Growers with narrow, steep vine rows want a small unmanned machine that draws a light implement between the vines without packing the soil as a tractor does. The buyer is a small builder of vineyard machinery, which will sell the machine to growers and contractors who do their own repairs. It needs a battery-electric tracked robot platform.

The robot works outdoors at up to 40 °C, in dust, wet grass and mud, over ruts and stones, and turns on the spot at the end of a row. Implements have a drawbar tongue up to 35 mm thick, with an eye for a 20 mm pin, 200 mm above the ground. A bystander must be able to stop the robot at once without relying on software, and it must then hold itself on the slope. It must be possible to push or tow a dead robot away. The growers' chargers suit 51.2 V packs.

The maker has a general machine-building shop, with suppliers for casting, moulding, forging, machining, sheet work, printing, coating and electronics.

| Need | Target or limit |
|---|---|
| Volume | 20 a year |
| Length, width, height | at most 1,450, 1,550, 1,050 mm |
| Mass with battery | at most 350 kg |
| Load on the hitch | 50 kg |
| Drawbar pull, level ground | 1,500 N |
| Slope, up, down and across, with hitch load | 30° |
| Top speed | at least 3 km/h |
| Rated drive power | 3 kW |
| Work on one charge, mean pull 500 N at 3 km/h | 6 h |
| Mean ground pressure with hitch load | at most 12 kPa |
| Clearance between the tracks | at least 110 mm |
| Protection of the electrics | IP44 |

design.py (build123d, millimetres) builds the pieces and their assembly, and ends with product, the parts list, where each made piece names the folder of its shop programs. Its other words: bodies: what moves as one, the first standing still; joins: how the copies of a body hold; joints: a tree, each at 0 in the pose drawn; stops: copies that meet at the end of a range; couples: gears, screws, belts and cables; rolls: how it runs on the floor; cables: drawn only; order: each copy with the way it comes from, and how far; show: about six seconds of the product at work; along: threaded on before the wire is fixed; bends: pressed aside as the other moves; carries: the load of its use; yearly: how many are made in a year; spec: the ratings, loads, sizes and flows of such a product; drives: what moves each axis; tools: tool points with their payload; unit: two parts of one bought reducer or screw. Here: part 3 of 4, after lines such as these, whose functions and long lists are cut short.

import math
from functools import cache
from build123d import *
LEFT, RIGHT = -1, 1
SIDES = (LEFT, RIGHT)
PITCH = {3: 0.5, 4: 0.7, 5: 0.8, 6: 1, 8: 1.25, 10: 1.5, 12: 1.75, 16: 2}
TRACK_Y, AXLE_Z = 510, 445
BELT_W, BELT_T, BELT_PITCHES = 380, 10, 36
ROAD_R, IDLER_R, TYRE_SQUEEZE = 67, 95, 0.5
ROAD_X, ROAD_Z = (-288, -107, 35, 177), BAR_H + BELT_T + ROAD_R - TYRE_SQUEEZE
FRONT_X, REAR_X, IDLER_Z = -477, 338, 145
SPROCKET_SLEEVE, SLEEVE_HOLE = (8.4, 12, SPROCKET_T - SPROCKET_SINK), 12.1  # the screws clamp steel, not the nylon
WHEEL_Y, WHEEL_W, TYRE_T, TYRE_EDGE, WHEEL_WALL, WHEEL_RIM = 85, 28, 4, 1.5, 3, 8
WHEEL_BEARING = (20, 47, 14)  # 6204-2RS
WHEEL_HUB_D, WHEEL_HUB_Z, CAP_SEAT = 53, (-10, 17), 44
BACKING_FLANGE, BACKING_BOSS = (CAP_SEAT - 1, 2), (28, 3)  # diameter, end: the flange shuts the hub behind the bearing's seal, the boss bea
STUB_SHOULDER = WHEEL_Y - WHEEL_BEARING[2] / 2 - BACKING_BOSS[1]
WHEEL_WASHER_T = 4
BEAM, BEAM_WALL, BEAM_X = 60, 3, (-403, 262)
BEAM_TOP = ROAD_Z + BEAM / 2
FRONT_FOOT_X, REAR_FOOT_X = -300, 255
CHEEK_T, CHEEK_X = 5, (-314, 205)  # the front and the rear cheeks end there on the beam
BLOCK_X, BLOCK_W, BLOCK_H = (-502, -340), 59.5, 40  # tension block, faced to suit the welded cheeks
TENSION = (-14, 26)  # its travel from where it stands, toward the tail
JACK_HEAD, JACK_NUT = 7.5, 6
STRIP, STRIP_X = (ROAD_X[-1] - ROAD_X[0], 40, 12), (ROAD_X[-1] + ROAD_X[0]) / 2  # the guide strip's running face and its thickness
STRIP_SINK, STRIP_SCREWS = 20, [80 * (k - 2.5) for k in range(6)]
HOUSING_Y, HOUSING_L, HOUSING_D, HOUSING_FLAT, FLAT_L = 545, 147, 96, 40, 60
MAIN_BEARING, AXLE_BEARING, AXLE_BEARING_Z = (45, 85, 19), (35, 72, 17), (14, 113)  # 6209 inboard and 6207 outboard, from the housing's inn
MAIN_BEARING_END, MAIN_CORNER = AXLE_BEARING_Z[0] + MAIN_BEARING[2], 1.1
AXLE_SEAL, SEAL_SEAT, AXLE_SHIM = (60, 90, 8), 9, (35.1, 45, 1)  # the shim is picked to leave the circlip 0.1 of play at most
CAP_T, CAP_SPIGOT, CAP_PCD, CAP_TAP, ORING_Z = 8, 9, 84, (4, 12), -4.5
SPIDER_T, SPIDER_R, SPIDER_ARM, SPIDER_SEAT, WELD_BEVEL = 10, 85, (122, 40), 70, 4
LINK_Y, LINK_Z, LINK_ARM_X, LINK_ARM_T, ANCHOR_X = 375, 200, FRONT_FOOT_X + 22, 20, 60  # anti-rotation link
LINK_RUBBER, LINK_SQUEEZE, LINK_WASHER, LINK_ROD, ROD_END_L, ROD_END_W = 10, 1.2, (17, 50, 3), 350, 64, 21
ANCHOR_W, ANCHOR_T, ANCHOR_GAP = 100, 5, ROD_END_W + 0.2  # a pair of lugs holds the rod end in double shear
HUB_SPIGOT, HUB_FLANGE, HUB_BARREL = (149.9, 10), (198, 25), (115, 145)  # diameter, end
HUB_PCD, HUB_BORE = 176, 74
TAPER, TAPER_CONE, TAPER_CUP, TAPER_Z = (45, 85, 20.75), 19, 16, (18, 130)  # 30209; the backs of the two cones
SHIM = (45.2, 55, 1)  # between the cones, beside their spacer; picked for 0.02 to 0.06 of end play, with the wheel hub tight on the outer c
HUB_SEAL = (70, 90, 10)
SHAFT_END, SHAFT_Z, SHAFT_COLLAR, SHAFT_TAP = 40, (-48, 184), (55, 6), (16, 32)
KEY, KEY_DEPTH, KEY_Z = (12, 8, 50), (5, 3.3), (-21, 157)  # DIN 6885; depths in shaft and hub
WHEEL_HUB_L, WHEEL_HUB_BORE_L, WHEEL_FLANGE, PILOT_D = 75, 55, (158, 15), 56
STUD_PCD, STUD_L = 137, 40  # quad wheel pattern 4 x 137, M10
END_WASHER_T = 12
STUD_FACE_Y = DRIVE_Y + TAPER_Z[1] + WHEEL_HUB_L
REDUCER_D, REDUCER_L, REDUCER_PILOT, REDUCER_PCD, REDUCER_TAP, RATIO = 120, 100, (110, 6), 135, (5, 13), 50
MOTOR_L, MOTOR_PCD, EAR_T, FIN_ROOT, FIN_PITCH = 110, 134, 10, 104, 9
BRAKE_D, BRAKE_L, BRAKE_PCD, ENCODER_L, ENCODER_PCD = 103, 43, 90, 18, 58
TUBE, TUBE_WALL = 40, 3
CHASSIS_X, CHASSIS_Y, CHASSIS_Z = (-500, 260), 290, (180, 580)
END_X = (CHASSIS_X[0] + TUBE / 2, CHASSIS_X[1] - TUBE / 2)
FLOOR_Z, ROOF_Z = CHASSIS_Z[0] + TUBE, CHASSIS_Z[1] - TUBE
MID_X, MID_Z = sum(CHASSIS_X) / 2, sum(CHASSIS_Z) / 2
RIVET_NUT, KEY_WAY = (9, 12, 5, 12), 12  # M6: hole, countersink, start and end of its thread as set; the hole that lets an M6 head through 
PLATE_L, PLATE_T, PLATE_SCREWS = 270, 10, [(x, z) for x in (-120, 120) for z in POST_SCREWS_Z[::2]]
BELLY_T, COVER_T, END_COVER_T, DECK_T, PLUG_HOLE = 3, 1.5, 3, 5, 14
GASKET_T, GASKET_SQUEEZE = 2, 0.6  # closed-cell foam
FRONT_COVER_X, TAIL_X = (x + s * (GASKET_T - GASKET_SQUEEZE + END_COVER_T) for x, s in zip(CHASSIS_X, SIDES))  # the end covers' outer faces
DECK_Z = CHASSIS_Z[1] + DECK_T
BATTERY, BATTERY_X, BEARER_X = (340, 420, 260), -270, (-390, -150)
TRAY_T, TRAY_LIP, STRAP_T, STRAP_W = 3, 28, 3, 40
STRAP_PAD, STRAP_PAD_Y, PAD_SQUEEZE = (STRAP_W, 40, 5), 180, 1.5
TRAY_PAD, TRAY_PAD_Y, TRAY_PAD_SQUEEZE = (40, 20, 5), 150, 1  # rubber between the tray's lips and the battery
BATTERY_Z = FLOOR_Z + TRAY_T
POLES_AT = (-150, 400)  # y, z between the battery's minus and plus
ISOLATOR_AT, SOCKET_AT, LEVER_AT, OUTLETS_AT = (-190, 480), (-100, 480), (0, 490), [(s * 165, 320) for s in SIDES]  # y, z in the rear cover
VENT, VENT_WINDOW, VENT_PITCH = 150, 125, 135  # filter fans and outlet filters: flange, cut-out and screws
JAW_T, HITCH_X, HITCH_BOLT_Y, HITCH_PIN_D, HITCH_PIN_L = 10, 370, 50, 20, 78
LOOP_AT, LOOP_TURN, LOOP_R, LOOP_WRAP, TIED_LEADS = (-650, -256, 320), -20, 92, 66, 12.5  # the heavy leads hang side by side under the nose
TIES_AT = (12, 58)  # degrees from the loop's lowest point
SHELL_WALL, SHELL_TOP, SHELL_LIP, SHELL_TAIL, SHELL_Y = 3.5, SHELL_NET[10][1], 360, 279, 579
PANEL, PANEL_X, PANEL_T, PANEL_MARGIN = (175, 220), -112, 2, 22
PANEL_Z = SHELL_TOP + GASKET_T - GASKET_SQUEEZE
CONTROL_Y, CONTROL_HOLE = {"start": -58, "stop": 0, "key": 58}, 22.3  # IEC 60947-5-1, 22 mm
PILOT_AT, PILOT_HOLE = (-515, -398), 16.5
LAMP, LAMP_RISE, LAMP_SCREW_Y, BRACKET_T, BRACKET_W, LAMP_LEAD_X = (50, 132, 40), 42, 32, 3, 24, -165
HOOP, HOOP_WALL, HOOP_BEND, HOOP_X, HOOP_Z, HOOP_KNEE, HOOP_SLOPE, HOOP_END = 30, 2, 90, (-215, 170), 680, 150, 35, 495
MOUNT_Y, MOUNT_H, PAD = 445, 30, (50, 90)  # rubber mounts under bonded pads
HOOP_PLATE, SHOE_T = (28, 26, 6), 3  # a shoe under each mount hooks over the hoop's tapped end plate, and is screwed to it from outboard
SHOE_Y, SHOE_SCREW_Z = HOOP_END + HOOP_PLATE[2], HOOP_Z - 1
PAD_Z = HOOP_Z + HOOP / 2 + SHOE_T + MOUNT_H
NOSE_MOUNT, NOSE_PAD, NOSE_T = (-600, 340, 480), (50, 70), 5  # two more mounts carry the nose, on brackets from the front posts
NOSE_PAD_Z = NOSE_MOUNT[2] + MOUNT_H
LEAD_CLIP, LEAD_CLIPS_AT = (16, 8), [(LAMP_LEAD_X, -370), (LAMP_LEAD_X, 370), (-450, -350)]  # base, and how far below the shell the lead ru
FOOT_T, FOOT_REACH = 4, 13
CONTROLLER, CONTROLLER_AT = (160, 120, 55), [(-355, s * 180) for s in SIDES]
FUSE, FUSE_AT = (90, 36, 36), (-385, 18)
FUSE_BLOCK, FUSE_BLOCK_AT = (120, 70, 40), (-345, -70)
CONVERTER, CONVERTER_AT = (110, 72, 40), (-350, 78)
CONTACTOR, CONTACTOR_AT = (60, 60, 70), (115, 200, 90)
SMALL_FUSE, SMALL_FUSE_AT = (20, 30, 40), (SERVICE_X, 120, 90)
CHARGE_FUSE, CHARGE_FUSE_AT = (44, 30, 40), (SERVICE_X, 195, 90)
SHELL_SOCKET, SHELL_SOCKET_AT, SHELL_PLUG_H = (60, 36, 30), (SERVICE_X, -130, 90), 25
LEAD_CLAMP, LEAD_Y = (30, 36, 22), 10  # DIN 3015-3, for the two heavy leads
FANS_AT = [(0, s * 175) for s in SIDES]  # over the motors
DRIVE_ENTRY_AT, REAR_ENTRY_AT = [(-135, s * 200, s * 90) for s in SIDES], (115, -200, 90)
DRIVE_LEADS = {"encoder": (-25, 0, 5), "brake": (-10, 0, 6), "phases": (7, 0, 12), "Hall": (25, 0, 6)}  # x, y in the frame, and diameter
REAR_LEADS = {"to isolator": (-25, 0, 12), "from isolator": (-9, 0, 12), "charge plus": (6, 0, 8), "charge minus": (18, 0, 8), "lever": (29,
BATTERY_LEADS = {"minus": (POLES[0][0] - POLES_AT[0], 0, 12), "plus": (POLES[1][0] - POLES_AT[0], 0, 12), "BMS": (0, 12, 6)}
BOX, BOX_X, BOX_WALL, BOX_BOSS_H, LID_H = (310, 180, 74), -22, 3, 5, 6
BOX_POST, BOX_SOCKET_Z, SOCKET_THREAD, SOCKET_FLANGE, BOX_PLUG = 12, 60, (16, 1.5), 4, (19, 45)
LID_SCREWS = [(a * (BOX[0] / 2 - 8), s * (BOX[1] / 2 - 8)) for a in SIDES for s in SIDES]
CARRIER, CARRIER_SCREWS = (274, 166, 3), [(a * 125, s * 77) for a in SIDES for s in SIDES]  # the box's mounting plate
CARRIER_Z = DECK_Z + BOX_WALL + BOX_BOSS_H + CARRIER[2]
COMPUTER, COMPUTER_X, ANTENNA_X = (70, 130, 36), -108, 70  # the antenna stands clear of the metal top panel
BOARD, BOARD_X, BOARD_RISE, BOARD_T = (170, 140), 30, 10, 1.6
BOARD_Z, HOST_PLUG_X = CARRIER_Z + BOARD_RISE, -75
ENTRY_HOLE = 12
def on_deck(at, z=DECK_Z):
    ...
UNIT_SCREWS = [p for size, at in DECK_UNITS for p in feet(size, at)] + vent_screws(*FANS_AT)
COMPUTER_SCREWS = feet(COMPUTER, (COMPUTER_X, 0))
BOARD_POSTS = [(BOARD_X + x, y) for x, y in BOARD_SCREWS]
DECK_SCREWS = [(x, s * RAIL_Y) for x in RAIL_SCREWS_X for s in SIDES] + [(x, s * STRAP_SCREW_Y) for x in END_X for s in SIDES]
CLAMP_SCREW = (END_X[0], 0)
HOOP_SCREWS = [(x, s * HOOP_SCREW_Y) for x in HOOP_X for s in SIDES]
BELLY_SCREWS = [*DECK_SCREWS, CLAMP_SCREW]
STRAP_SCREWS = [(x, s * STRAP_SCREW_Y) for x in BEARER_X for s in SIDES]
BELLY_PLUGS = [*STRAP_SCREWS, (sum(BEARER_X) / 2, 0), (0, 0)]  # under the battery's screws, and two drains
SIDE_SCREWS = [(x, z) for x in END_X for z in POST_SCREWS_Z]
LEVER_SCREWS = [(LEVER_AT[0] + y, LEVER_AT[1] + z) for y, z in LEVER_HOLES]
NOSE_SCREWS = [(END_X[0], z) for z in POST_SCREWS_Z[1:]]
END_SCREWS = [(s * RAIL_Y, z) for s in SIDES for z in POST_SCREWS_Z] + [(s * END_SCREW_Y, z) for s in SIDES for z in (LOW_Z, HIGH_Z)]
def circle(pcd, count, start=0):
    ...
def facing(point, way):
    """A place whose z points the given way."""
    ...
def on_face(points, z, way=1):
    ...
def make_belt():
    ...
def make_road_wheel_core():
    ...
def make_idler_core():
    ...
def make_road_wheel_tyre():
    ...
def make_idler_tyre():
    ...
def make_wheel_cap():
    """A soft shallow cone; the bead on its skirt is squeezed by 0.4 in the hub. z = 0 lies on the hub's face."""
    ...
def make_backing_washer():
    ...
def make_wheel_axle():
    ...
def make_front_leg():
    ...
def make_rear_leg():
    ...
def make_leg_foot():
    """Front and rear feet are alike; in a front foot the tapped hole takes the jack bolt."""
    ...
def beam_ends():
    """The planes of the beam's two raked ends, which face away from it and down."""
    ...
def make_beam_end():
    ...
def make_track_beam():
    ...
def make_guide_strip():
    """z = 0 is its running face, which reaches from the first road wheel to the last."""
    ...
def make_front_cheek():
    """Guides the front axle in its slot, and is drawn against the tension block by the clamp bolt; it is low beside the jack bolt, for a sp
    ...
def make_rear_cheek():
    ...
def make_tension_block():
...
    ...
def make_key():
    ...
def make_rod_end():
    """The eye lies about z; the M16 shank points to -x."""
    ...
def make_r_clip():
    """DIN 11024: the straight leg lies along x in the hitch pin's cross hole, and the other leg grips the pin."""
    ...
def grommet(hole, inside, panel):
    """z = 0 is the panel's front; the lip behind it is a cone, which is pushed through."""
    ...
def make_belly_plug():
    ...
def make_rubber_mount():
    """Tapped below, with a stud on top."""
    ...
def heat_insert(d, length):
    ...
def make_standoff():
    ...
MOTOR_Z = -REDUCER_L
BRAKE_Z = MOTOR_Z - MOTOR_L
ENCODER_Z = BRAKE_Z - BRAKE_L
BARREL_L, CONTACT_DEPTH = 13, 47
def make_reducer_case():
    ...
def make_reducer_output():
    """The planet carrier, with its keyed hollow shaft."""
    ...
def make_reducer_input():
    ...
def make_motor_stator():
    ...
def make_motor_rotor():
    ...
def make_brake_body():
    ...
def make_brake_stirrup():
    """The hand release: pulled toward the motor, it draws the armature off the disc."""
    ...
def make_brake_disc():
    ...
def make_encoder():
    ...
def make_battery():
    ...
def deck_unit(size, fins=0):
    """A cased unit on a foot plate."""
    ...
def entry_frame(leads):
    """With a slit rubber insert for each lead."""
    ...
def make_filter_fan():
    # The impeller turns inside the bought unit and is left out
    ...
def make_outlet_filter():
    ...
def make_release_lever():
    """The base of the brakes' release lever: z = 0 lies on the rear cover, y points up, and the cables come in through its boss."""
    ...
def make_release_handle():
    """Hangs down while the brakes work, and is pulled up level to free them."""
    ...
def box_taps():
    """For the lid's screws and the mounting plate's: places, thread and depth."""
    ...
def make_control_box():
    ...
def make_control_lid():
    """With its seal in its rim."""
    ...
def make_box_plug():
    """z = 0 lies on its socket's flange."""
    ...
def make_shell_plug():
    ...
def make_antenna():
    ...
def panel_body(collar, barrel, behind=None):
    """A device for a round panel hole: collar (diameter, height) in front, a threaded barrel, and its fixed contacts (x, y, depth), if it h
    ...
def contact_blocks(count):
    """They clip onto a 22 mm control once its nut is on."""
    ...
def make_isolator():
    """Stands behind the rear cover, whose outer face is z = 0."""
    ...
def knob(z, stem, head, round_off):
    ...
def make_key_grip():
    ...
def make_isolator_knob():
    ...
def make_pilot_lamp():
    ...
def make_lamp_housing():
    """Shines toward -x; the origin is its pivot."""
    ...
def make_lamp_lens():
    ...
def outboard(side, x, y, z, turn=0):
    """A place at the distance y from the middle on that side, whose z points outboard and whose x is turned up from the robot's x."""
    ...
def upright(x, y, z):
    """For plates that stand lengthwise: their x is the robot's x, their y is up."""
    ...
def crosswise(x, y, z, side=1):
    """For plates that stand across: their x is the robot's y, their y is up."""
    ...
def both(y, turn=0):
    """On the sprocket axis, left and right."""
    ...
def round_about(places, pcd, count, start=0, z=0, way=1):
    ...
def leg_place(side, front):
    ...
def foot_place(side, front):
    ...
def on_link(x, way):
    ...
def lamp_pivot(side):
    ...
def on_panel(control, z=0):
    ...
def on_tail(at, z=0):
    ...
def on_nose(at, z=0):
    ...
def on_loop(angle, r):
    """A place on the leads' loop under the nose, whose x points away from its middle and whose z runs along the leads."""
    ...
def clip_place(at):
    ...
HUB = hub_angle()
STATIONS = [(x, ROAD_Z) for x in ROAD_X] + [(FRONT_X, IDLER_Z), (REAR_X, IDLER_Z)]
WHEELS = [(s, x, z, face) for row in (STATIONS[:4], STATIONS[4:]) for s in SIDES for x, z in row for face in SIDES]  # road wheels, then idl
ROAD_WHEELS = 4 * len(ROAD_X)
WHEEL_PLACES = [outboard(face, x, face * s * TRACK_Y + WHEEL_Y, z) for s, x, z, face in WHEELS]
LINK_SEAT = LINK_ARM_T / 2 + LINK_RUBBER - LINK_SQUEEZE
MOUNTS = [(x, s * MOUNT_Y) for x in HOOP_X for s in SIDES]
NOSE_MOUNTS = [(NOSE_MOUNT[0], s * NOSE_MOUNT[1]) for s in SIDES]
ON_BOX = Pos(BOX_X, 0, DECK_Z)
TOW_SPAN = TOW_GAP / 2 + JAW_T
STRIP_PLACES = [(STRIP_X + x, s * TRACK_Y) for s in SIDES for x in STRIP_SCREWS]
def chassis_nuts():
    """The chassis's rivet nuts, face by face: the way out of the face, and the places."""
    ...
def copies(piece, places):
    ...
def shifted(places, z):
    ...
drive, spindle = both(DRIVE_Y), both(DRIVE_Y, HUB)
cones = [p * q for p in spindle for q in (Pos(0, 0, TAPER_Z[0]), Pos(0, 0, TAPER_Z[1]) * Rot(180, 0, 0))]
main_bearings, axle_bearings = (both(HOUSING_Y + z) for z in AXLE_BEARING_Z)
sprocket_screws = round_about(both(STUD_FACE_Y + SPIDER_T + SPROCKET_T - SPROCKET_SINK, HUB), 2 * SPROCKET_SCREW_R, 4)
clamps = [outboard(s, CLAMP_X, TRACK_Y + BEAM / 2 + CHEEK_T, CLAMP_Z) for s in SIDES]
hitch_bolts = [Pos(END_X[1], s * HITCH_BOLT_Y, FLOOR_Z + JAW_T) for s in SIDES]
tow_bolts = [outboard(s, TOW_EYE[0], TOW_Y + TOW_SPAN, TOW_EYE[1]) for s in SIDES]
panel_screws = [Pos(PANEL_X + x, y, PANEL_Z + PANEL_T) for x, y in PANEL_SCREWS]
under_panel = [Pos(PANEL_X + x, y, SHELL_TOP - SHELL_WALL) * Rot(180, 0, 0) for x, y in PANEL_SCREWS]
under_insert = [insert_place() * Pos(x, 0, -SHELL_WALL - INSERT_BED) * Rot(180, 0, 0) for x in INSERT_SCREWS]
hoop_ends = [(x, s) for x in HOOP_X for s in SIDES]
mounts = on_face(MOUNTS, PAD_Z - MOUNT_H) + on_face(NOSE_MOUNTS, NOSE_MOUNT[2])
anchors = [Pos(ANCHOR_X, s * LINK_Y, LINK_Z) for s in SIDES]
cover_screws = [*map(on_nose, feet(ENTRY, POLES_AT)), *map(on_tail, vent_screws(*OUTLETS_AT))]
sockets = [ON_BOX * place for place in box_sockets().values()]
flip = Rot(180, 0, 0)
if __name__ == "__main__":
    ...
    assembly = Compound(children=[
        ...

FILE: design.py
        *copies(make_tow_sleeve(), shifted(tow_bolts, -TOW_SPAN - TOW_SLEEVE[2] / 2)),  # Tow sleeve
        *copies(hex_bolt(16, 75), tow_bolts),  # Tow bolt
        *copies(lock_nut(16), [p * Pos(0, 0, -2 * TOW_SPAN) * flip for p in tow_bolts]),  # Tow nut
        *copies(make_rivet_nut(), [place for _, places in chassis_nuts() for place in places]),  # Chassis nut
        Pos(0, 0, CHASSIS_Z[0] - BELLY_T) * make_belly_plate(),  # Belly plate-1
        *copies(button_screw(6, 16), on_face(BELLY_SCREWS, CHASSIS_Z[0] - BELLY_T, -1)),  # Belly screw
        *copies(make_belly_plug(), on_face(BELLY_PLUGS, CHASSIS_Z[0] - BELLY_T, -1)),  # Belly plug
        *copies(make_hitch_jaw(), [Pos(HITCH_X, 0, z) for z in (CHASSIS_Z[0] - JAW_T, FLOOR_Z)]),  # Hitch jaw
        *copies(make_hitch_sleeve(), shifted(hitch_bolts, -JAW_T - TUBE)),  # Hitch sleeve
        *copies(hex_bolt(12, 80), hitch_bolts),  # Hitch bolt
        *copies(lock_nut(12), [p * Pos(0, 0, -TUBE - 2 * JAW_T) * flip for p in hitch_bolts]),  # Hitch nut
        Pos(HITCH_X, 0, FLOOR_Z + JAW_T) * Rot(0, 0, 90) * make_hitch_pin(),  # Hitch pin-1
        Pos(HITCH_X, 0, FLOOR_Z + JAW_T + CLIP_Z) * Rot(0, 0, 90) * make_r_clip(),  # R-clip-1
        *copies(make_side_cover(), [upright(0, s * (CHASSIS_Y + COVER_T / 2), 0) for s in SIDES]),  # Side cover
        *copies(button_screw(6, 16), [outboard(s, x, CHASSIS_Y + COVER_T, z) for s in SIDES for x, z in SIDE_SCREWS if (x, z) not in NOSE_SCREWS]),  # Side screw
        *copies(button_screw(6, 10), [outboard(s, x, CHASSIS_Y + COVER_T, z) for s in SIDES for x, z in PLATE_SCREWS]),  # Plate screw
        Pos(0, -NOSE_Y, 0) * make_left_nose_bracket(),  # Left nose bracket-1
        Pos(0, NOSE_Y, 0) * make_right_nose_bracket(),  # Right nose bracket-1
        *copies(button_screw(6, 20), [outboard(s, x, NOSE_Y + NOSE_T, z) for s in SIDES for x, z in NOSE_SCREWS]),  # Nose bracket screw
        crosswise(FRONT_COVER_X, 0, 0) * make_front_cover(),  # Front cover-1
        crosswise(TAIL_X - END_COVER_T, 0, 0) * make_rear_cover(),  # Rear cover-1
        crosswise(CHASSIS_X[0] - GASKET_T + GASKET_SQUEEZE / 2, 0, 0) * make_front_gasket(),  # Front gasket-1
        crosswise(CHASSIS_X[1] - GASKET_SQUEEZE / 2, 0, 0) * make_rear_gasket(),  # Rear gasket-1
        *copies(button_screw(6, 20), [*map(on_nose, END_SCREWS), *map(on_tail, END_SCREWS)]),  # End screw
        on_nose(POLES_AT) * entry_frame(BATTERY_LEADS),  # Battery entry-1
        *copies(make_outlet_filter(), map(on_tail, OUTLETS_AT)),  # Outlet filter
        *copies(clinch_nut(4), [p * Pos(0, 0, -END_COVER_T) * flip for p in cover_screws]),  # Cover nut
        *copies(cap_screw(4, 10), shifted(cover_screws, FOOT_T)),  # Cover screw
        on_tail(LEVER_AT) * make_release_lever(),  # Release lever-1
        on_tail(LEVER_AT) * make_release_handle(),  # Release handle-1
        *copies(clinch_nut(5), [on_tail(at, -END_COVER_T) * flip for at in LEVER_SCREWS]),  # Lever nut
        *copies(cap_screw(5, 12), [on_tail(at, FOOT_T) for at in LEVER_SCREWS]),  # Lever screw

        *copies(make_hub_housing(), drive),  # Hub housing
        *copies(cap_screw(10, 25), round_about(drive, HUB_PCD, 6, 0, HUB_FLANGE[1])),  # Housing screw
        *copies(make_taper_cone(), cones),  # Taper cone
        *copies(make_taper_cup(), cones),  # Taper cup
        *copies(shaft_seal(HUB_SEAL), [p * Pos(0, 0, HUB_BARREL[1] - 1) * flip for p in drive]),  # Hub seal
        *copies(make_drive_shaft(), spindle),  # Drive shaft
        *copies(make_key(), [p * key_place(z).location for p in spindle for z in KEY_Z]),  # Key
        *copies(make_cone_spacer(), shifted(spindle, TAPER_Z[0] + TAPER_CONE)),  # Cone spacer
        *copies(ring(*SHIM), shifted(spindle, TAPER_Z[1] - TAPER_CONE - SHIM[2])),  # Bearing shim
        *copies(make_wheel_hub(), shifted(spindle, TAPER_Z[1])),  # Wheel hub
        *copies(make_end_washer(), shifted(spindle, TAPER_Z[1] + WHEEL_HUB_BORE_L)),  # End washer
        *copies(hex_bolt(SHAFT_TAP[0], 40), shifted(spindle, TAPER_Z[1] + WHEEL_HUB_BORE_L + END_WASHER_T)),  # Hub bolt
        *copies(cap_screw(10, STUD_L), round_about(both(STUD_FACE_Y - WHEEL_FLANGE[1], HUB), STUD_PCD, 4, 0, 0, -1)),  # Wheel stud
        *copies(nut(10, 15, 10, flange=21.8), round_about(both(STUD_FACE_Y + SPIDER_T, HUB), STUD_PCD, 4)),  # Wheel nut
        *copies(make_reducer_case(), drive),  # Reducer case
        *copies(make_reducer_output(), spindle),  # Reducer output
        *copies(make_reducer_input(), drive),  # Reducer input
        *copies(cap_screw(5, 20), round_about(drive, REDUCER_PCD, 8, 22.5, -EAR_T, -1)),  # Reducer screw
        *copies(make_motor_stator(), drive),  # Motor stator
        *copies(make_motor_rotor(), drive),  # Motor rotor
        *copies(cap_screw(5, 20), round_about(drive, MOTOR_PCD, 4, 45, MOTOR_Z - EAR_T, -1)),  # Motor screw
        *copies(make_brake_body(), drive),  # Brake body
        *copies(make_brake_disc(), drive),  # Brake disc
        *copies(make_brake_stirrup(), drive),  # Brake stirrup
        *copies(cap_screw(5, 50), round_about(drive, BRAKE_PCD, 3, 0, ENCODER_Z, -1)),  # Brake screw
        *copies(make_encoder(), drive),  # Encoder
        *copies(cap_screw(3, 8), round_about(drive, ENCODER_PCD, 2, 90, ENCODER_Z - 3, -1)),  # Encoder screw

        *copies(make_track_beam(), [Pos(0, s * TRACK_Y, ROAD_Z) for s in SIDES]),  # Track beam
        *copies(make_beam_end(), [Pos(0, s * TRACK_Y, ROAD_Z) * end.location for s in SIDES for end in beam_ends()]),  # Beam end
        *copies(make_wheel_axle(), [outboard(s, x, TRACK_Y, z) for s in SIDES for x, z in STATIONS]),  # Wheel axle
        *copies(make_leg_foot(), [foot_place(s, front) for s in SIDES for front in (True, False)]),  # Leg foot
        *copies(make_front_leg(), [leg_place(s, True) for s in SIDES]),  # Front leg
        *copies(make_rear_leg(), [leg_place(s, False) for s in SIDES]),  # Rear leg
        *copies(make_front_cheek(), [upright(FRONT_X, s * TRACK_Y + a * (BEAM + CHEEK_T) / 2, IDLER_Z) for s in SIDES for a in SIDES]),  # Front cheek
        *copies(make_rear_cheek(), [upright(REAR_X, s * TRACK_Y + a * (BEAM + CHEEK_T) / 2, IDLER_Z) for s in SIDES for a in SIDES]),  # Rear cheek
        *copies(make_link_arm(), [crosswise(LINK_ARM_X, s * LINK_Y, LINK_Z, s) for s in SIDES]),  # Link arm
        *copies(make_axle_housing(), both(HOUSING_Y, HUB)),  # Axle housing
        *copies(make_main_bearing_inner_ring(), main_bearings),  # Main bearing inner ring
        *copies(bearing_outer(MAIN_BEARING), main_bearings),  # Main bearing outer ring
        *copies(bearing_inner(AXLE_BEARING), axle_bearings),  # Axle bearing inner ring
        *copies(bearing_outer(AXLE_BEARING), axle_bearings),  # Axle bearing outer ring
        *copies(make_bearing_spacer(), both(HOUSING_Y + MAIN_BEARING_END)),  # Bearing spacer
        *copies(shaft_seal(AXLE_SEAL), both(HOUSING_Y + SEAL_SEAT - AXLE_SEAL[2])),  # Axle seal
        *copies(make_bore_circlip(), [p * Pos(0, 0, z) for p in both(HOUSING_Y) for z in BORE_CLIP_Z]),  # Bore circlip
        *copies(make_main_axle(), both(STUD_FACE_Y, HUB)),  # Main axle
        *copies(make_spider(), both(STUD_FACE_Y, HUB)),  # Spider
        *copies(make_sprocket(), both(STUD_FACE_Y + SPIDER_T, HUB)),  # Sprocket
        *copies(ring(*SPROCKET_SLEEVE), shifted(sprocket_screws, -SPROCKET_SLEEVE[2])),  # Sprocket sleeve
        *copies(ring(8.4, 16, 1.6), sprocket_screws),  # Sprocket washer
        *copies(cap_screw(8, 35), shifted(sprocket_screws, 1.6)),  # Sprocket screw
        *copies(ring(*AXLE_SHIM), both(STUD_FACE_Y + CIRCLIP_Z - AXLE_SHIM[2])),  # Axle shim
        *copies(make_circlip(), both(STUD_FACE_Y + CIRCLIP_Z + 0.05)),  # Circlip
        *copies(make_hub_cap(), both(HOUSING_Y + HOUSING_L, HUB)),  # Hub cap
        *copies(make_o_ring(), both(HOUSING_Y + HOUSING_L + ORING_Z)),  # Cap O-ring

        *copies(button_screw(4, 16), round_about(both(HOUSING_Y + HOUSING_L + CAP_T, HUB), CAP_PCD, 6)),  # Cap screw
        *copies(make_guide_strip(), [Pos(STRIP_X, s * TRACK_Y, BEAM_TOP - BEAM - STRIP[2]) * flip for s in SIDES]),  # Guide strip
        *copies(make_rivet_nut(), on_face(STRIP_PLACES, BEAM_TOP - BEAM, -1)),  # Strip nut
        *copies(sunk_screw(20), on_face(STRIP_PLACES, BEAM_TOP - BEAM - STRIP[2] + (STRIP_SINK - SUNK_HEAD) / 2, -1)),  # Strip screw
        *copies(make_tension_block(), [upright(FRONT_X, s * TRACK_Y, IDLER_Z) for s in SIDES]),  # Tension block
        *copies(hex_bolt(12, 60), [facing((BLOCK_X[1] + JACK_HEAD, s * TRACK_Y, BEAM_TOP + BEAM / 2), (-1, 0, 0)) for s in SIDES]),  # Jack bolt
        *copies(nut(12, 18, JACK_NUT), [facing((FRONT_FOOT_X, s * TRACK_Y, BEAM_TOP + BEAM / 2), (-1, 0, 0)) for s in SIDES]),  # Jack nut
        *copies(hex_bolt(10, 90), clamps),  # Clamp bolt
        *copies(lock_nut(10), [p * Pos(0, 0, -BEAM - 2 * CHEEK_T) * flip for p in clamps]),  # Clamp nut
        *copies(make_road_wheel_core(), WHEEL_PLACES[:ROAD_WHEELS]),  # Road wheel core
        *copies(make_road_wheel_tyre(), WHEEL_PLACES[:ROAD_WHEELS]),  # Road wheel tyre
        *copies(make_idler_core(), WHEEL_PLACES[ROAD_WHEELS:]),  # Idler core
        *copies(make_idler_tyre(), WHEEL_PLACES[ROAD_WHEELS:]),  # Idler tyre
        *copies(bearing_inner(WHEEL_BEARING), shifted(WHEEL_PLACES[:ROAD_WHEELS], -WHEEL_BEARING[2] / 2)),  # Road wheel inner ring
        *copies(bearing_inner(WHEEL_BEARING), shifted(WHEEL_PLACES[ROAD_WHEELS:], -WHEEL_BEARING[2] / 2)),  # Idler inner ring
        *copies(make_backing_washer(), shifted(WHEEL_PLACES, STUB_SHOULDER - WHEEL_Y)),  # Backing washer
        *copies(ring(10.5, 28, WHEEL_WASHER_T), shifted(WHEEL_PLACES, WHEEL_BEARING[2] / 2)),  # Wheel washer
        *copies(hex_bolt(10, 25), shifted(WHEEL_PLACES, WHEEL_BEARING[2] / 2 + WHEEL_WASHER_T)),  # Wheel bolt
        *copies(make_wheel_cap(), shifted(WHEEL_PLACES, WHEEL_HUB_Z[1])),  # Wheel cap
        *copies(make_belt(), [Pos(0, s * TRACK_Y, 0) for s in SIDES]),  # Belt
        *copies(rod(16, LINK_ROD), on_link(ANCHOR_X - ROD_END_L + 26, 1)),  # Link rod
        *copies(make_rod_end(), anchors),  # Rod end
        *copies(nut(16, 24, 8), on_link(ANCHOR_X - ROD_END_L, -1)),  # Jam nut
        *copies(make_link_rubber(), [p for a in SIDES for p in on_link(LINK_ARM_X + a * (LINK_ARM_T - LINK_SQUEEZE) / 2, a)]),  # Link rubber
        *copies(ring(*LINK_WASHER), [p for a in SIDES for p in on_link(LINK_ARM_X + a * LINK_SEAT, a)]),  # Link washer
        *copies(lock_nut(16), [p for a in SIDES for p in on_link(LINK_ARM_X + a * (LINK_SEAT + LINK_WASHER[2]), a)]),  # Link nut
        *copies(hex_bolt(16, 55), shifted(anchors, ANCHOR_GAP / 2 + ANCHOR_T)),  # Anchor bolt
        *copies(lock_nut(16), [p * flip * Pos(0, 0, ANCHOR_GAP / 2 + ANCHOR_T) for p in anchors]),  # Anchor nut

        Pos(BATTERY_X, 0, FLOOR_Z) * make_battery_tray(),  # Battery tray-1
        *copies(make_tray_pad(), [crosswise(BATTERY_X + a * (BATTERY[0] - TRAY_PAD_SQUEEZE) / 2, s * TRAY_PAD_Y, FLOOR_Z + TRAY_LIP - TRAY_PAD[1] / 2 - 1, a) for a in SIDES for s in SIDES]),  # Tray pad
        Pos(BATTERY_X, 0, BATTERY_Z) * make_battery(),  # Battery-1
        *copies(make_battery_strap(), [Pos(x, 0, BATTERY_Z) for x in BEARER_X]),  # Battery strap
        *copies(make_strap_pad(), [Pos(x, s * STRAP_PAD_Y, BATTERY_Z + BATTERY[2] - PAD_SQUEEZE / 2) for x in BEARER_X for s in SIDES]),  # Strap pad
        *copies(make_rivet_nut(), on_face(STRAP_SCREWS, BATTERY_Z, -1)),  # Strap nut
        *copies(cap_screw(6, 20), on_face(STRAP_SCREWS, FLOOR_Z - TUBE_WALL, -1)),  # Strap screw
        Pos(0, 0, CHASSIS_Z[1]) * make_deck(),  # Deck-1
        *copies(button_screw(6, 16), on_face(DECK_SCREWS, DECK_Z)),  # Deck screw
        *copies(entry_frame(DRIVE_LEADS), map(on_deck, DRIVE_ENTRY_AT)),  # Drive entry
        on_deck(REAR_ENTRY_AT) * entry_frame(REAR_LEADS),  # Rear entry-1
        *copies(make_filter_fan(), map(on_deck, FANS_AT)),  # Filter fan
        *copies(deck_unit(CONTROLLER, 7), map(on_deck, CONTROLLER_AT)),  # Motor controller
        on_deck(FUSE_AT) * deck_unit(FUSE),  # Main fuse-1
        on_deck(FUSE_BLOCK_AT) * deck_unit(FUSE_BLOCK),  # Fuse block-1
        on_deck(SMALL_FUSE_AT) * deck_unit(SMALL_FUSE),  # Converter fuse-1
        on_deck(CHARGE_FUSE_AT) * deck_unit(CHARGE_FUSE),  # Charge fuse-1
        on_deck(CLAMP_SCREW) * make_lead_clamp(),  # Lead clamp-1
        on_deck(CLAMP_SCREW, DECK_Z + LEAD_CLAMP[2]) * cap_screw(6, 40),  # Clamp screw-1
        *copies(make_cable_tie(), [on_loop(angle, LOOP_R + TIED_LEADS / 2) for angle in TIES_AT]),  # Cable tie
        on_deck(CONTACTOR_AT) * deck_unit(CONTACTOR),  # Contactor-1
        on_deck(CONVERTER_AT) * deck_unit(CONVERTER, 5),  # Converter-1
        on_deck(SHELL_SOCKET_AT) * deck_unit(SHELL_SOCKET),  # Shell socket-1
        on_deck(SHELL_SOCKET_AT, DECK_Z + SHELL_SOCKET[2]) * make_shell_plug(),  # Shell plug-1
        *copies(cap_screw(4, 10), on_face(UNIT_SCREWS, DECK_Z + FOOT_T)),  # Unit screw
        ON_BOX * make_control_box(),  # Control box-1
        *copies(panel_body((20, SOCKET_FLANGE), SOCKET_THREAD[0]), sockets),  # Box socket
        *copies(nut(SOCKET_THREAD[0], 19, 3), [p * flip * Pos(0, 0, BOX_WALL) for p in sockets]),  # Box nut
        *copies(make_box_plug(), shifted(sockets, SOCKET_FLANGE)),  # Box plug
        Pos(BOX_X, 0, CARRIER_Z - CARRIER[2]) * make_mounting_plate(),  # Mounting plate-1
        *copies(cap_screw(4, 8), [Pos(BOX_X + x, y, CARRIER_Z) for x, y in CARRIER_SCREWS]),  # Mounting screw
        Pos(COMPUTER_X, 0, CARRIER_Z) * deck_unit(COMPUTER, 9),  # Computer-1
        *copies(cap_screw(4, 10), on_face(COMPUTER_SCREWS, CARRIER_Z + FOOT_T)),  # Computer screw
        *copies(make_standoff(), on_face(BOARD_POSTS, CARRIER_Z)),  # Standoff
        Pos(BOARD_X, 0, BOARD_Z) * make_control_board(),  # Control board-1
        *copies(cap_screw(3, 6), on_face(BOARD_POSTS, BOARD_Z + BOARD_T)),  # Board screw
        ON_BOX * Pos(0, 0, BOX[2]) * make_control_lid(),  # Control lid-1
        *copies(button_screw(4, 16), [ON_BOX * Pos(x, y, BOX[2] + LID_H) for x, y in LID_SCREWS]),  # Lid screw
        Pos(ANTENNA_X, 0, DECK_Z + BOX[2] + LID_H) * make_antenna(),  # Antenna-1
        Pos(ANTENNA_X, 0, DECK_Z + BOX[2] + LID_H - BOX_WALL) * flip * nut(12, 15, 2.5),  # Antenna nut-1
        on_tail(ISOLATOR_AT) * make_isolator(),  # Isolator-1
        on_tail(ISOLATOR_AT) * make_isolator_knob(),  # Isolator knob-1
        on_tail(ISOLATOR_AT) * nut(22, 27, 6),  # Isolator nut-1
        on_tail(SOCKET_AT) * panel_body((46, 14), 30, (20, 20, 16)),  # Charge socket-1
        on_tail(SOCKET_AT, -END_COVER_T) * flip * nut(30, 36, 5),  # Socket nut-1

        *copies(make_hoop(), [Pos(x, 0, DECK_Z + HOOP / 2) * Rot(0, 0, 90) for x in HOOP_X]),  # Hoop
        *copies(cap_screw(6, 20), on_face(HOOP_SCREWS, DECK_Z + HOOP_WALL)),  # Hoop screw
        *copies(make_hoop_plate(), [outboard(s, x, HOOP_END, SHOE_SCREW_Z) for x, s in hoop_ends]),  # Hoop plate
        *copies(make_mount_shoe(), [Pos(x, s * MOUNT_Y, HOOP_Z + HOOP / 2) * Rot(0, 0, 90 - 90 * s) for x, s in hoop_ends]),  # Mount shoe
        *copies(button_screw(6, 12), [outboard(s, x, SHOE_Y + SHOE_T, SHOE_SCREW_Z) for x, s in hoop_ends]),  # Shoe screw
        *copies(make_rubber_mount(), mounts),  # Rubber mount
        *copies(cap_screw(8, 10), on_face(MOUNTS, HOOP_Z + HOOP / 2, -1)),  # Mount screw
        *copies(cap_screw(8, 12), on_face(NOSE_MOUNTS, NOSE_MOUNT[2] - NOSE_T, -1)),  # Nose screw
        Location() * make_shell(),  # Shell-1
        *copies(make_front_pad(), [Pos(*at, PAD_Z) for at in MOUNTS[:2]]),  # Front pad
        *copies(make_rear_pad(), [Pos(*at, PAD_Z) for at in MOUNTS[2:]]),  # Rear pad
        Pos(*NOSE_MOUNTS[0], NOSE_PAD_Z) * make_left_nose_pad(),  # Left nose pad-1
        Pos(*NOSE_MOUNTS[1], NOSE_PAD_Z) * make_right_nose_pad(),  # Right nose pad-1
        *copies(heat_insert(*MOUNT_INSERT), [p * Pos(0, 0, MOUNT_H) * flip for p in mounts]),  # Mount insert
        *copies(make_lead_clip(), map(clip_place, LEAD_CLIPS_AT)),  # Lead clip
        *copies(heat_insert(*LAMP_INSERT), [Pos(*at, PAD_Z) * place * Pos(0, 0, -0.2) for at in MOUNTS[:2] for place in pad_screws()]),  # Lamp insert
        insert_place() * make_nose_insert(),  # Nose insert-1
        *copies(ring(4.3, 9, 0.8), under_insert),  # Insert washer
        *copies(cap_screw(4, 10), shifted(under_insert, 0.8)),  # Insert screw
        Pos(PANEL_X, 0, SHELL_TOP - GASKET_SQUEEZE / 2) * make_panel_gasket(),  # Panel gasket-1
        Pos(PANEL_X, 0, PANEL_Z) * make_top_panel(),  # Top panel-1
        *copies(ring(4.3, 9, 0.8), panel_screws),  # Sealing washer
        *copies(button_screw(4, 20), shifted(panel_screws, 0.8)),  # Panel screw
        *copies(ring(4.3, 9, 0.8), under_panel),  # Panel washer
        *copies(lock_nut(4), shifted(under_panel, 0.8)),  # Panel nut
        on_panel("stop") * panel_body((29.5, 11), 22),  # Stop button-1
        on_panel("stop") * knob(11, (18, 20), (40, 39), 9),  # Stop head-1
        on_panel("start") * panel_body((29.5, 8), 22),  # Start button-1
        on_panel("start") * knob(8, (22, 9), (28, 18), 3),  # Start head-1
        on_panel("key") * panel_body((38, 11), 22),  # Key switch-1
        on_panel("key") * make_key_grip(),  # Key grip-1
        on_panel("stop") * contact_blocks(2),  # Stop contacts-1
        on_panel("start") * contact_blocks(1),  # Start contact-1
        on_panel("key") * contact_blocks(1),  # Key contact-1
        *copies(nut(22, 27, 6), [on_panel(control, -PANEL_T) * flip for control in CONTROL_Y]),  # Control nut
        seat(*PILOT_AT).offset(-0.04).location * make_pilot_lamp(),  # Pilot lamp-1
        seat(*PILOT_AT).offset(-SHELL_WALL).location * flip * nut(16, 19, 4),  # Pilot nut-1
        *copies(grommet(ENTRY_HOLE, 4.2, SHELL_WALL), [seat(LAMP_LEAD_X, s * MOUNT_Y).location for s in SIDES]),  # Lamp grommet
        *copies(make_lamp_bracket(), [lamp_place(s) for s in SIDES]),  # Lamp bracket
        *copies(button_screw(5, 16), [lamp_place(s) * Pos(0, a * LAMP_SCREW_Y, BRACKET_T) for s in SIDES for a in SIDES]),  # Bracket screw
        *copies(make_lamp_housing(), [lamp_pivot(s) for s in SIDES]),  # Lamp housing
        *copies(make_lamp_lens(), [lamp_pivot(s) for s in SIDES]),  # Lamp lens
        *copies(button_screw(5, 10), [lamp_pivot(s) * facing((0, a * BRACKET_SPAN / 2, 0), (0, a, 0)) for s in SIDES for a in SIDES]),  # Lamp screw
    ])


# ================================================================ Product

NAME = {LEFT: "left", RIGHT: "right"}
WHEEL_NAMES = [f"{NAME[s]} {'outer' if face == s else 'inner'} wheel {sorted(STATIONS).index((x, z)) + 1}" for s, x, z, face in WHEELS]
JACK_OUT, JACK_IN = (travel * 360 / PITCH[12] for travel in (TENSION[0], FRONT_FOOT_X - BLOCK_X[1] - JACK_HEAD - JACK_NUT))
X, Y, Z = [1, 0, 0], [0, 1, 0], [0, 0, 1]
BLACK, ZINC, FLEXIBLE = "black paint", "zinc steel", {"flexible": True}
STEEL, ALUMINIUM, SHEET_ALUMINIUM = "mild steel S235", "aluminium 6061-T6", "aluminium 5052-H32"


def some(name, *numbers):
    return [f"{name}-{k}" for k in numbers]


def every(name, count):
    return some(name, *range(1, count + 1))


def of(side, *names, each=1):
    """That side's copies of pieces that both sides have."""
    return [copy for name in names for copy in every(name, 2 * each)[SIDES.index(side) * each:][:each]]


def one(side, name, k=0, each=1):
    return of(side, name, each=each)[k]


def wheel(k, part):
    return f"Road wheel {part}-{k + 1}" if k < ROAD_WHEELS else f"Idler {part}-{k + 1 - ROAD_WHEELS}"


def wheels_of(side, face=None):
    return [k for k, (s, _, _, f) in enumerate(WHEELS) if s == side and face in (None, f)]


def axle_of(k):
    s, x, z, _ = WHEELS[k]
    return one(s, "Wheel axle", STATIONS.index((x, z)), len(STATIONS))


def carrier(k):
    return f"{NAME[WHEELS[k][0]]} tensioner" if WHEELS[k][1] == FRONT_X else "frame"


def made(material, finish, *names, **more):
    return {name: {"folder": name.lower().replace(" ", "_"), "material": material, "finish": finish, **more} for name in names}


def standard(name, *pieces):
    return {piece: {"bought": name} for piece in pieces}


def unit(name, material, finish, grams, threads=()):
    return {"bought": name, "material": material, "finish": finish, "grams": grams, **({"threads": list(threads)} if threads else {})}


def thread(d, start, end, male=False, pitch=None):
    return {"male": male, "d": d, "pitch": pitch or PITCH[d], "from": list(start), "to": list(end)}


def threads(places, d, depth):
    return [thread(d, p.position, (p * Pos(0, 0, -depth)).position) for p in places]


def back(way):
    return [-c for c in way]


def put(copies, way, travel):
    return {"put": [copies] if isinstance(copies, str) else copies, "from": list(way), "travel": travel}


def group(name, base, *steps):
    return {"group": name, "steps": [{"put": [base] if isinstance(base, str) else base}, *steps]}


PADS = [*every("Front pad", 2), *every("Rear pad", 2), "Left nose pad-1", "Right nose pad-1"]
RAILS = every("Rail", 4)
CONTROLS = [("Stop button-1", "Stop head-1", "Stop contacts-1"), ("Start button-1", "Start head-1", "Start contact-1"), ("Key switch-1", "Key grip-1", "Key contact-1")]


def nut_rows():
    """For each face of the chassis: its way out, and its rivet nuts with their places."""
    numbers = iter(range(1, 100))
    return [(way, [(f"Chassis nut-{next(numbers)}", place.position) for place in places]) for way, places in chassis_nuts()]


def tube_at(p):
    """The chassis tube in whose face that point lies."""
    side, high = int(p.Y > 0), int(p.Z > MID_Z)
    if FLOOR_Z < p.Z < ROOF_Z:
        return f"Post-{1 + 2 * side + (p.X > MID_X)}"
    if abs(p.Y) > CROSS_L / 2:
        return RAILS[2 * high + side]
    return {END_X[0]: f"Front tube-{1 + high}", END_X[1]: ("Hitch tube-1", "Rear tube-1")[high], HOOP_X[0]: "Hoop tube-1", HOOP_X[1]: "Hoop tube-2"}[min((*END_X, *HOOP_X), key=lambda x: abs(x - p.X))]

def pieces():
    reducer = f"planetary reducer {RATIO}:1, size 120, 260 N m rated and 520 peak, keyed hollow shaft 40"
    motor = "brushless motor 48 V 1.5 kW 3000 rpm 4.8 N m with Hall sensors and thermistor, finned, sealed to IP65"
    brake = "spring-applied brake 5 N m with hand release for a Bowden cable, 24 V 25 W, sealed to IP65"
    lamp = "LED work lamp 24 V 18 W, IP67"
    isolator = "battery isolator, rotary, 60 V 125 A, IP66, with terminal cover"
    road_wheel, idler = (f"track kit wheel {2 * r} x {WHEEL_W}, rubber-coated, with sealed ball bearing 6204-2RS" for r in (ROAD_R, IDLER_R))
    lever = "latching brake release lever for two Bowden cables, with limit switch 24 V 2 A and base seal, IP65"
    box = f"die-cast enclosure {BOX[0]} x {BOX[1]} x {BOX[2] + LID_H} with lid and seal, IP66, supplied with its holes"
    box_connector = "keyed panel connector M16 with panel seal, 2 to 10 poles, 24 V 10 A, sealed to IP67"
    entry = lambda leads: unit(f"split cable entry frame with seal and inserts for {len(leads)} leads, IP66", "PA6", "black plastic", 70)
    stop, start, key = "emergency stop button 22 mm, 2 NC, 24 V 3 A", "push button 22 mm, 1 NO, 24 V 2 A", "key switch 22 mm, 1 NO, 24 V 2 A"
    taper, ball, connector = "tapered roller bearing 30209, 45 x 85 x 20.75", "ball bearing 6207-2RS C3, 35 x 72 x 17", "keyed connector, 12 poles, 24 V 5 A, IP65"
    main_ball = "ball bearing 6209-2RS C3, 45 x 85 x 19"
    barrel = lambda d, pitch: [thread(d, (0, 0, 0), (0, 0, -BARREL_L), True, pitch)]
    panel_nut = lambda d, high, pitch: [thread(d, (0, 0, 0), (0, 0, high), False, pitch)]
    return {
        **made(STEEL, BLACK, "Rail", "Front tube", "Rear tube", "Bearer", "Hoop tube", "Hitch tube", "Hitch sleeve", "Post", "Drive plate", "Tow lug", "Tow sleeve", "Hitch jaw", "Hoop", "Hoop plate", "Mount shoe",
               "Left nose bracket", "Right nose bracket", "Battery tray", "Battery strap", "Track beam", "Beam end", "Leg foot", "Front leg", "Rear leg", "Front cheek", "Rear cheek", "Lamp bracket"),
        **made("structural steel S355", BLACK, "Wheel axle", "Axle housing", "Main axle", "Spider", "Anchor lug", "Link arm"),
        **made("structural steel S355", ZINC, "End washer"),
        **made("structural steel S355", "blackened steel", "Bearing spacer", "Cone spacer"),
        **made(STEEL, ZINC, "Mounting plate"),
        **made("steel C45", ZINC, "Hitch pin"),
        **made("alloy steel 42CrMo4", "blackened steel", "Drive shaft"),
        **made("alloy steel 42CrMo4", "blackened steel", "Wheel hub", threads=threads(on_face(circle(STUD_PCD, 4), WHEEL_HUB_L), 10, WHEEL_FLANGE[1])),
        **made(ALUMINIUM, "black anodised aluminium", "Hub housing", "Tension block"),
        **made(ALUMINIUM, "chrome", "Nose insert"),
        **made(SHEET_ALUMINIUM, BLACK, "Belly plate", "Side cover", "Front cover", "Rear cover"),
        **made(SHEET_ALUMINIUM, "black anodised aluminium", "Deck"),
        **made(SHEET_ALUMINIUM, "dark grey paint", "Top panel"),
        **made("acetal (POM)", "black plastic", "Hub cap"),
        **made("PA6", "black plastic", "Sprocket"),
        **made("HDPE", "black plastic", "Guide strip"),
        **made("rubber NR", "black rubber", "Link rubber", "Tray pad"),
        **made("foam", "black rubber", "Panel gasket", "Front gasket", "Rear gasket", "Strap pad"),
        **made("ASA", "#f4f2ec plastic", "Shell"),
        **made("ASA", "white plastic", "Front pad", "Rear pad", "Left nose pad", "Right nose pad"),
        **made("FR4", "green", "Control board"),
        **standard("ISO4017 M16x75", "Tow bolt"), **standard("ISO4017 M12x80", "Hitch bolt"), **standard("ISO4017 M12x60", "Jack bolt"),
        **standard("ISO4017 M16x55", "Anchor bolt"), **standard("ISO4017 M16x40", "Hub bolt"), **standard("ISO4017 M10x90", "Clamp bolt"),
        **standard("ISO4017 M10x25", "Wheel bolt"), **standard("ISO4762 M8x10", "Mount screw"), **standard("ISO4762 M8x12", "Nose screw"),
        **standard("ISO4762 M10x25", "Housing screw"), **standard("ISO4762 M8x35", "Sprocket screw"), **standard("ISO4762 M6x20", "Hoop screw", "Strap screw"),
        **standard("ISO4762 M6x40", "Clamp screw"), **standard("ISO4762 M5x50", "Brake screw"), **standard("ISO4762 M5x20", "Reducer screw", "Motor screw"),
        **standard("ISO4762 M4x10", "Computer screw", "Unit screw", "Cover screw", "Insert screw"), **standard("ISO4762 M4x8", "Mounting screw"), **standard("ISO4762 M5x12", "Lever screw"),
        **standard("ISO4762 M3x8", "Encoder screw"), **standard("ISO4762 M3x6", "Board screw"),
        **standard("ISO7380 M6x16", "Belly screw", "Deck screw", "Side screw"), **standard("ISO7380 M6x10", "Plate screw"),
        **standard("ISO7380 M6x20", "End screw", "Nose bracket screw"), **standard("ISO7380 M6x12", "Shoe screw"),
        **standard("ISO7380 M5x16", "Bracket screw"), **standard("ISO7380 M5x10", "Lamp screw"),
        **standard("ISO7380 M4x16", "Cap screw", "Lid screw"), **standard("ISO7380 M4x20", "Panel screw"), **standard("ISO10642 M6x20", "Strip screw"),
        **standard("ISO7040 M16", "Tow nut", "Link nut", "Anchor nut"), **standard("ISO7040 M12", "Hitch nut"), **standard("ISO7040 M10", "Clamp nut"),
        **standard("ISO10511 M4", "Panel nut"), **standard("ISO4035 M16", "Jam nut"), **standard("ISO4035 M12", "Jack nut"),
        **standard("ISO7089 M8", "Sprocket washer"), **standard("ISO7089 M4", "Insert washer", "Panel washer"), **standard("NYLON M4", "Sealing washer"),
        **standard(f"ISO4762 M10x{STUD_L}", "Wheel stud"), **standard(f"ROD M16x{LINK_ROD}", "Link rod"), **standard("ORING 67x3", "Cap O-ring"),
        **standard("INSERT M8x13", "Mount insert"), **standard("INSERT M5x10", "Lamp insert"), **standard("CLINCH M4", "Cover nut"), **standard("CLINCH M5", "Lever nut"),
        "Road wheel core": unit(road_wheel, "PA6-GF30", "black plastic", 225),
        "Road wheel tyre": unit(road_wheel, "rubber NR", "black rubber", 50),
        "Road wheel inner ring": unit(road_wheel, "bearing steel 100Cr6", "steel", 35),
        "Idler core": unit(idler, "PA6-GF30", "black plastic", 385),
        "Idler tyre": unit(idler, "rubber NR", "black rubber", 70),
        "Idler inner ring": unit(idler, "bearing steel 100Cr6", "steel", 35),
        "Wheel cap": unit(f"track kit wheel cap for a {CAP_SEAT} mm hub", "TPE", "black plastic", 7),
        "Backing washer": unit(f"track kit wheel backing washer 20 x {BACKING_FLANGE[0]} x {BACKING_BOSS[1]}, stepped, hardened", "steel", ZINC, 20),
        "Main bearing inner ring": unit(main_ball, "bearing steel 100Cr6", "steel", 150),
        "Main bearing outer ring": unit(main_ball, "bearing steel 100Cr6", "steel", 270),
        "Axle bearing inner ring": unit(ball, "bearing steel 100Cr6", "steel", 100),
        "Axle bearing outer ring": unit(ball, "bearing steel 100Cr6", "steel", 190),
        "Taper cone": unit(taper, "bearing steel 100Cr6", "steel", 320),
        "Taper cup": unit(taper, "bearing steel 100Cr6", "steel", 160),
        "Hub seal": unit("radial shaft seal DIN 3760 AS 70 x 90 x 10", "rubber NBR", "black rubber", 40),
        "Axle seal": unit("radial shaft seal DIN 3760 AS 60 x 90 x 8", "rubber NBR", "black rubber", 42),
        "Circlip": unit("circlip DIN 471 35 x 1.5", "spring steel", "blackened steel", 4) | FLEXIBLE,
        "Bore circlip": unit("bore circlip DIN 472 72 x 2.5, groove 75 x 2.65", "spring steel", "blackened steel", 20) | FLEXIBLE,
        "Key": unit("parallel key DIN 6885 A 12 x 8 x 50", "steel C45", "steel", 35),
        "Wheel nut": unit("flange nut DIN 6923 M10", "steel", ZINC, 12, [thread(10, (0, 0, 0), (0, 0, 10))]),
        "Wheel washer": unit("washer DIN 6340 10.5 x 28 x 4", "steel", ZINC, 16),
        "Link washer": unit("washer ISO 7093 17 x 50 x 3", "steel", ZINC, 41),
        "Rod end": unit("rod end, bore 16, female M16", "steel", ZINC, 210, [thread(16, (-ROD_END_L, 0, 0), (28 - ROD_END_L, 0, 0))]),
        "Bearing shim": unit("shim ring DIN 988 45 x 55, picked from 0.1 to 2", "steel", "steel", 6),
        "Axle shim": unit("shim ring DIN 988 35 x 45, picked from 0.5 to 1.5", "steel", "steel", 5),
        "Sprocket sleeve": unit("spacer sleeve 8.4 x 12 x 25", "steel", ZINC, 11),
        **dict.fromkeys(("Chassis nut", "Strip nut", "Strap nut"), unit("rivet nut M6, countersunk head, wall 1.5 to 4", "steel", ZINC, 4, [thread(6, (0, 0, -RIVET_NUT[2]), (0, 0, -RIVET_NUT[3]))])),
        "R-clip": unit("R-clip 4 mm, for 16 to 20 mm pin, DIN11024, zinc-plated", "spring steel", ZINC, 18) | FLEXIBLE,
        "Belt": unit(f"rubber track belt {BELT_W} x 71 x {BELT_PITCHES}", "rubber NR", "#55524e rubber", 17000) | FLEXIBLE,
        "Rubber mount": unit("rubber mount 30 x 30, M8 stud and M8 tapped", "rubber NR", "black rubber", 50, [thread(8, (0, 0, 0), (0, 0, 8)), thread(8, (0, 0, MOUNT_H), (0, 0, MOUNT_H + 20), True)]),
        "Belly plug": unit(f"blind grommet {PLUG_HOLE} x {BELLY_T}", "rubber EPDM", "black rubber", 2) | FLEXIBLE,
        "Battery entry": entry(BATTERY_LEADS),
        "Drive entry": entry(DRIVE_LEADS),
        "Rear entry": entry(REAR_LEADS),
        "Filter fan": unit(f"filter fan {VENT} x {VENT}, 24 V 12 W, 70 m3/h through an outlet filter, with seal, IP54", "ABS", "black plastic", 520),
        "Outlet filter": unit(f"outlet filter {VENT} x {VENT} with mat and seal, IP54", "ABS", "black plastic", 150),
        "Release lever": unit(lever, "aluminium A380", BLACK, 260),
        "Release handle": unit(lever, "aluminium A380", "#d8232a paint", 130),
        "Control box": unit(box, "aluminium A380", "grey paint", 1500, [t for places, d, depth in box_taps() for t in threads(places, d, depth)]),
        "Control lid": unit(box, "aluminium A380", "grey paint", 500),
        "Box socket": unit(box_connector, "brass C360", "nickel", 20, barrel(*SOCKET_THREAD)),
        "Box plug": unit(box_connector, "PA6", "black plastic", 22),
        "Box nut": unit("panel nut M16 x 1.5", "brass C360", "nickel", 3, panel_nut(SOCKET_THREAD[0], 3, SOCKET_THREAD[1])),
        "Cable tie": unit("cable tie 4.8 x 200, nylon, 220 N", "PA6", "black plastic", 1) | FLEXIBLE,
        "Lead clip": unit("self-adhesive lead clip for 4 mm", "PA6", "black plastic", 1),
        "Lead clamp": unit("twin clamp DIN 3015-3, 2 x 12, with cover plate", "PP", "black plastic", 25),
        "Lamp grommet": unit("grommet 4 x 12, for walls of 2 to 6", "rubber EPDM", "black rubber", 1) | FLEXIBLE,
        "Standoff": unit("spacer M3 x 10, male and female", "brass C360", "brass", 2, [thread(3, (0, 0, 0), (0, 0, -6), True), thread(3, (0, 0, BOARD_RISE), (0, 0, BOARD_RISE - 6))]),
        "Reducer case": unit(reducer, "steel", "dark grey paint", 4600, threads(on_face(circle(MOTOR_PCD, 4, 45), MOTOR_Z, -1), 5, EAR_T)),
        "Reducer output": unit(reducer, "steel", "steel", 2200),
        "Reducer input": unit(reducer, "steel", "steel", 300),
        "Motor stator": unit(motor, "steel", BLACK, 4400, threads(on_face(circle(BRAKE_PCD, 3), BRAKE_Z, -1), 5, 10)),
        "Motor rotor": unit(motor, "steel", "steel", 2100),
        "Brake body": unit(brake, "steel", ZINC, 1400, threads(on_face(circle(ENCODER_PCD, 2, 90), ENCODER_Z, -1), 3, 8)),
        "Brake disc": unit(brake, "steel", "steel", 150),
        "Brake stirrup": unit(brake, "steel", ZINC, 70),
        "Encoder": unit("magnetic shaft encoder 1024 lines, 5 V, with base seal, IP67", "PA6", "black plastic", 60),
        "Battery": unit("LiFePO4 battery pack 51.2 V 135 Ah, sealed to IP65, with 150 A fuse, BMS protection, thermistors and CAN", "steel", "dark grey paint", 60000),
        "Motor controller": unit("brushless motor controller 48 V 80 A with CAN and encoder input, sealed to IP66", ALUMINIUM, "aluminium", 1300),
        "Main fuse": unit("fuse 125 A 58 V in sealed holder", "PA6", "black plastic", 130),
        "Fuse block": unit("fuse block 58 V 200 A with two 80 A fuses and a minus bar, in sealed case", "PA6", "black plastic", 380),
        "Charge fuse": unit("fuse 50 A 58 V in sealed holder", "PA6", "black plastic", 50),
        "Converter fuse": unit("fuse 10 A 58 V in sealed holder", "PA6", "black plastic", 25),
        "Contactor": unit("contactor 48 V 200 A, coil 24 V 6 W, with precharge resistor, sealed to IP67", "PA6", "black plastic", 430),
        "Converter": unit("DC-DC converter 48 V to 24 V 240 W, sealed to IP67", ALUMINIUM, "aluminium", 480),
        "Computer": unit("navigation computer 24 V 15 W with RTK receiver, IMU and radio", ALUMINIUM, "black anodised aluminium", 420),
        "Antenna": unit("GNSS and radio antenna, M12 stud, with base seal, IP67", "ABS", "black plastic", 140, [thread(12, (0, 0, 0), (0, 0, -12), True, 1)]),
        "Antenna nut": unit("panel nut M12 x 1", "brass C360", "brass", 2, panel_nut(12, 2.5, 1)),
        "Shell socket": unit(connector, "PA6", "grey plastic", 60),
        "Shell plug": unit(connector, "PA6", "grey plastic", 45),
        "Isolator": unit(isolator, "PA6", "black plastic", 230, [thread(22, (0, 0, 0), (0, 0, 11), True, 1)]),
        "Isolator knob": unit(isolator, "PA6", "red plastic", 15),
        "Isolator nut": unit("panel nut M22 x 1", "PA6", "black plastic", 2, panel_nut(22, 6, 1)),
        "Control nut": unit("panel nut M22 x 1.5", "PA6", "black plastic", 4, panel_nut(22, 6, 1.5)),
        "Charge socket": unit("charging socket 58 V 40 A, keyed, touch-proof, with cap, IP67", "PA6", "black plastic", 70, barrel(30, 1.5)),
        "Socket nut": unit("panel nut M30 x 1.5", "PA6", "black plastic", 3, panel_nut(30, 5, 1.5)),
        "Stop button": unit(stop, "PA6", "black plastic", 14, barrel(22, 1.5)),
        "Stop head": unit(stop, "PA6", "#d8232a plastic", 15),
        "Start button": unit(start, "PA6", "black plastic", 14, barrel(22, 1.5)),
        "Start head": unit(start, "PA6", "#14a57a plastic", 6),
        "Key switch": unit(key, "PA6", "black plastic", 36, barrel(22, 1.5)),
        "Key grip": unit(key, "PA6", "black plastic", 12),
        **{name: unit(control, "PA6", "grey plastic", grams) for name, control, grams in (("Stop contacts", stop, 28), ("Start contact", start, 16), ("Key contact", key, 16))},
        "Pilot lamp": unit("LED pilot lamp 16 mm, 24 V 0.3 W", "PC", "#d8232a plastic", 8, barrel(16, 1)),
        "Pilot nut": unit("panel nut M16 x 1", "PA6", "black plastic", 1, panel_nut(16, 4, 1)),
        "Lamp housing": unit(lamp, "aluminium A380", BLACK, 300, threads([facing((0, s * LAMP[1] / 2, 0), (0, s, 0)) for s in SIDES], 5, 10)),
        "Lamp lens": unit(lamp, "PC", "#e8ecf0 plastic", 20),
    }


def bodies():
    found = {"frame": [], "release lever": ["Release handle-1"]}
    for s in SIDES:
        found[f"{NAME[s]} sprocket"] = [*of(s, "Drive shaft", "Wheel hub", "End washer", "Hub bolt", "Reducer output", "Spider", "Main axle", "Sprocket", "Bearing spacer", "Cone spacer", "Circlip", "Bearing shim", "Axle shim"),
                                        *of(s, "Main bearing inner ring", "Axle bearing inner ring"), *of(s, "Key", "Taper cone", each=2),
                                        *of(s, "Wheel stud", "Wheel nut", "Sprocket screw", "Sprocket washer", "Sprocket sleeve", each=4)]
        found[f"{NAME[s]} rotor"] = of(s, "Motor rotor", "Reducer input", "Brake disc")
        found[f"{NAME[s]} release"] = of(s, "Brake stirrup")
        found[f"{NAME[s]} jack"] = of(s, "Jack bolt")
        found[f"{NAME[s]} lock nut"] = of(s, "Jack nut")
        front = [k for k in wheels_of(s) if carrier(k) != "frame"]
        found[f"{NAME[s]} tensioner"] = [*of(s, "Tension block"), axle_of(front[0]), *(copy for k in front for copy in (wheel(k, "inner ring"), f"Backing washer-{k + 1}", f"Wheel washer-{k + 1}", f"Wheel bolt-{k + 1}"))]
    return found | {name: [wheel(k, "core"), wheel(k, "tyre"), f"Wheel cap-{k + 1}"] for k, name in enumerate(WHEEL_NAMES)}


def joins():
    """The welds are MAG fillets of 3 mm throat, laid all round in a jig before the frames are powder-coated; the link arm has 5 mm, the spider 5 mm at the collar and a filled bevel behind.
    Deck, belly plate and side covers are bedded in sealant, which also fills the slot between belly plate and lower hitch jaw. Screws without a lock nut are set with threadlocker."""
    weld = [(lug, "Front tube-1") for lug in every("Tow lug", 4)] + [(plate, f"Hoop-{1 + k // 2}") for k, plate in enumerate(every("Hoop plate", 4))]
    press = [("Isolator knob-1", "Isolator-1"), *((copy, "Front cover-1") for copy in every("Cover nut", 2)), *((copy, "Rear cover-1") for copy in every("Cover nut", 10)[2:] + every("Lever nut", 4))]
    glue = [*((copy, "Shell-1") for copy in PADS + every("Lead clip", len(LEAD_CLIPS_AT))), *(of(s, "Lamp lens", "Lamp housing") for s in SIDES),
            *((pad, "Battery tray-1") for pad in every("Tray pad", 4)), ("Front gasket-1", "Front cover-1"), ("Rear gasket-1", "Rear cover-1")]
    crimp = [(copy, tube_at(place)) for _, row in nut_rows() for copy, place in row]  # rivet nuts are pulled up in their holes
    for s, low, high in zip(SIDES, RAILS, RAILS[2:]):
        beam, housing = of(s, "Track beam", "Axle housing")
        axles, legs = of(s, "Wheel axle", each=6), of(s, "Front leg", "Rear leg")
        weld += [(piece, low) for piece in ["Front tube-1", *every("Bearer", 2), "Hitch tube-1", *of(s, "Anchor lug", each=2)]] + [(tube, high) for tube in ["Front tube-2", *every("Hoop tube", 2), "Rear tube-1"]]
        weld += [(piece, rail) for piece in of(s, "Post", each=2) + of(s, "Drive plate") for rail in (low, high)]
        weld += [(piece, beam) for piece in axles[:4] + of(s, "Beam end", "Leg foot", "Front cheek", "Rear cheek", each=2)] + [(one(s, "Link arm"), one(s, "Leg foot", 0, 2))]
        weld += [*zip(legs, of(s, "Leg foot", each=2)), *((tube, housing) for tube in legs), *((axles[5], cheek) for cheek in of(s, "Rear cheek", each=2)), tuple(of(s, "Spider", "Main axle"))]
        crimp += [(copy, beam) for copy in of(s, "Strip nut", each=len(STRIP_SCREWS))] + [(copy, one(s, "Battery strap")) for copy in of(s, "Strap nut", each=2)]
        glue += [(pad, one(s, "Battery strap")) for pad in of(s, "Strap pad", each=2)]
        press += [(cup, one(s, "Hub housing")) for cup in of(s, "Taper cup", each=2) + of(s, "Hub seal")] + [(part, one(s, "Drive shaft")) for part in of(s, "Taper cone", each=2) + of(s, "Wheel hub")]
        press += [(part, housing) for part in of(s, "Main bearing outer ring", "Axle bearing outer ring", "Axle seal")]
        press += [(part, one(s, "Main axle")) for part in of(s, "Main bearing inner ring", "Axle bearing inner ring")] + [(axles[4], one(s, "Tension block"))]
    press += [(f"Wheel cap-{k + 1}", wheel(k, "core")) for k in range(len(WHEELS))]
    press += [*zip(every("Mount insert", len(PADS)), PADS), *((insert, pad) for s, pad in zip(SIDES, PADS) for insert in of(s, "Lamp insert", each=2))]
    return [[a, b, how] for how, pairs in (("weld", weld), ("press", press), ("glue", glue), ("crimp", crimp)) for a, b in pairs]
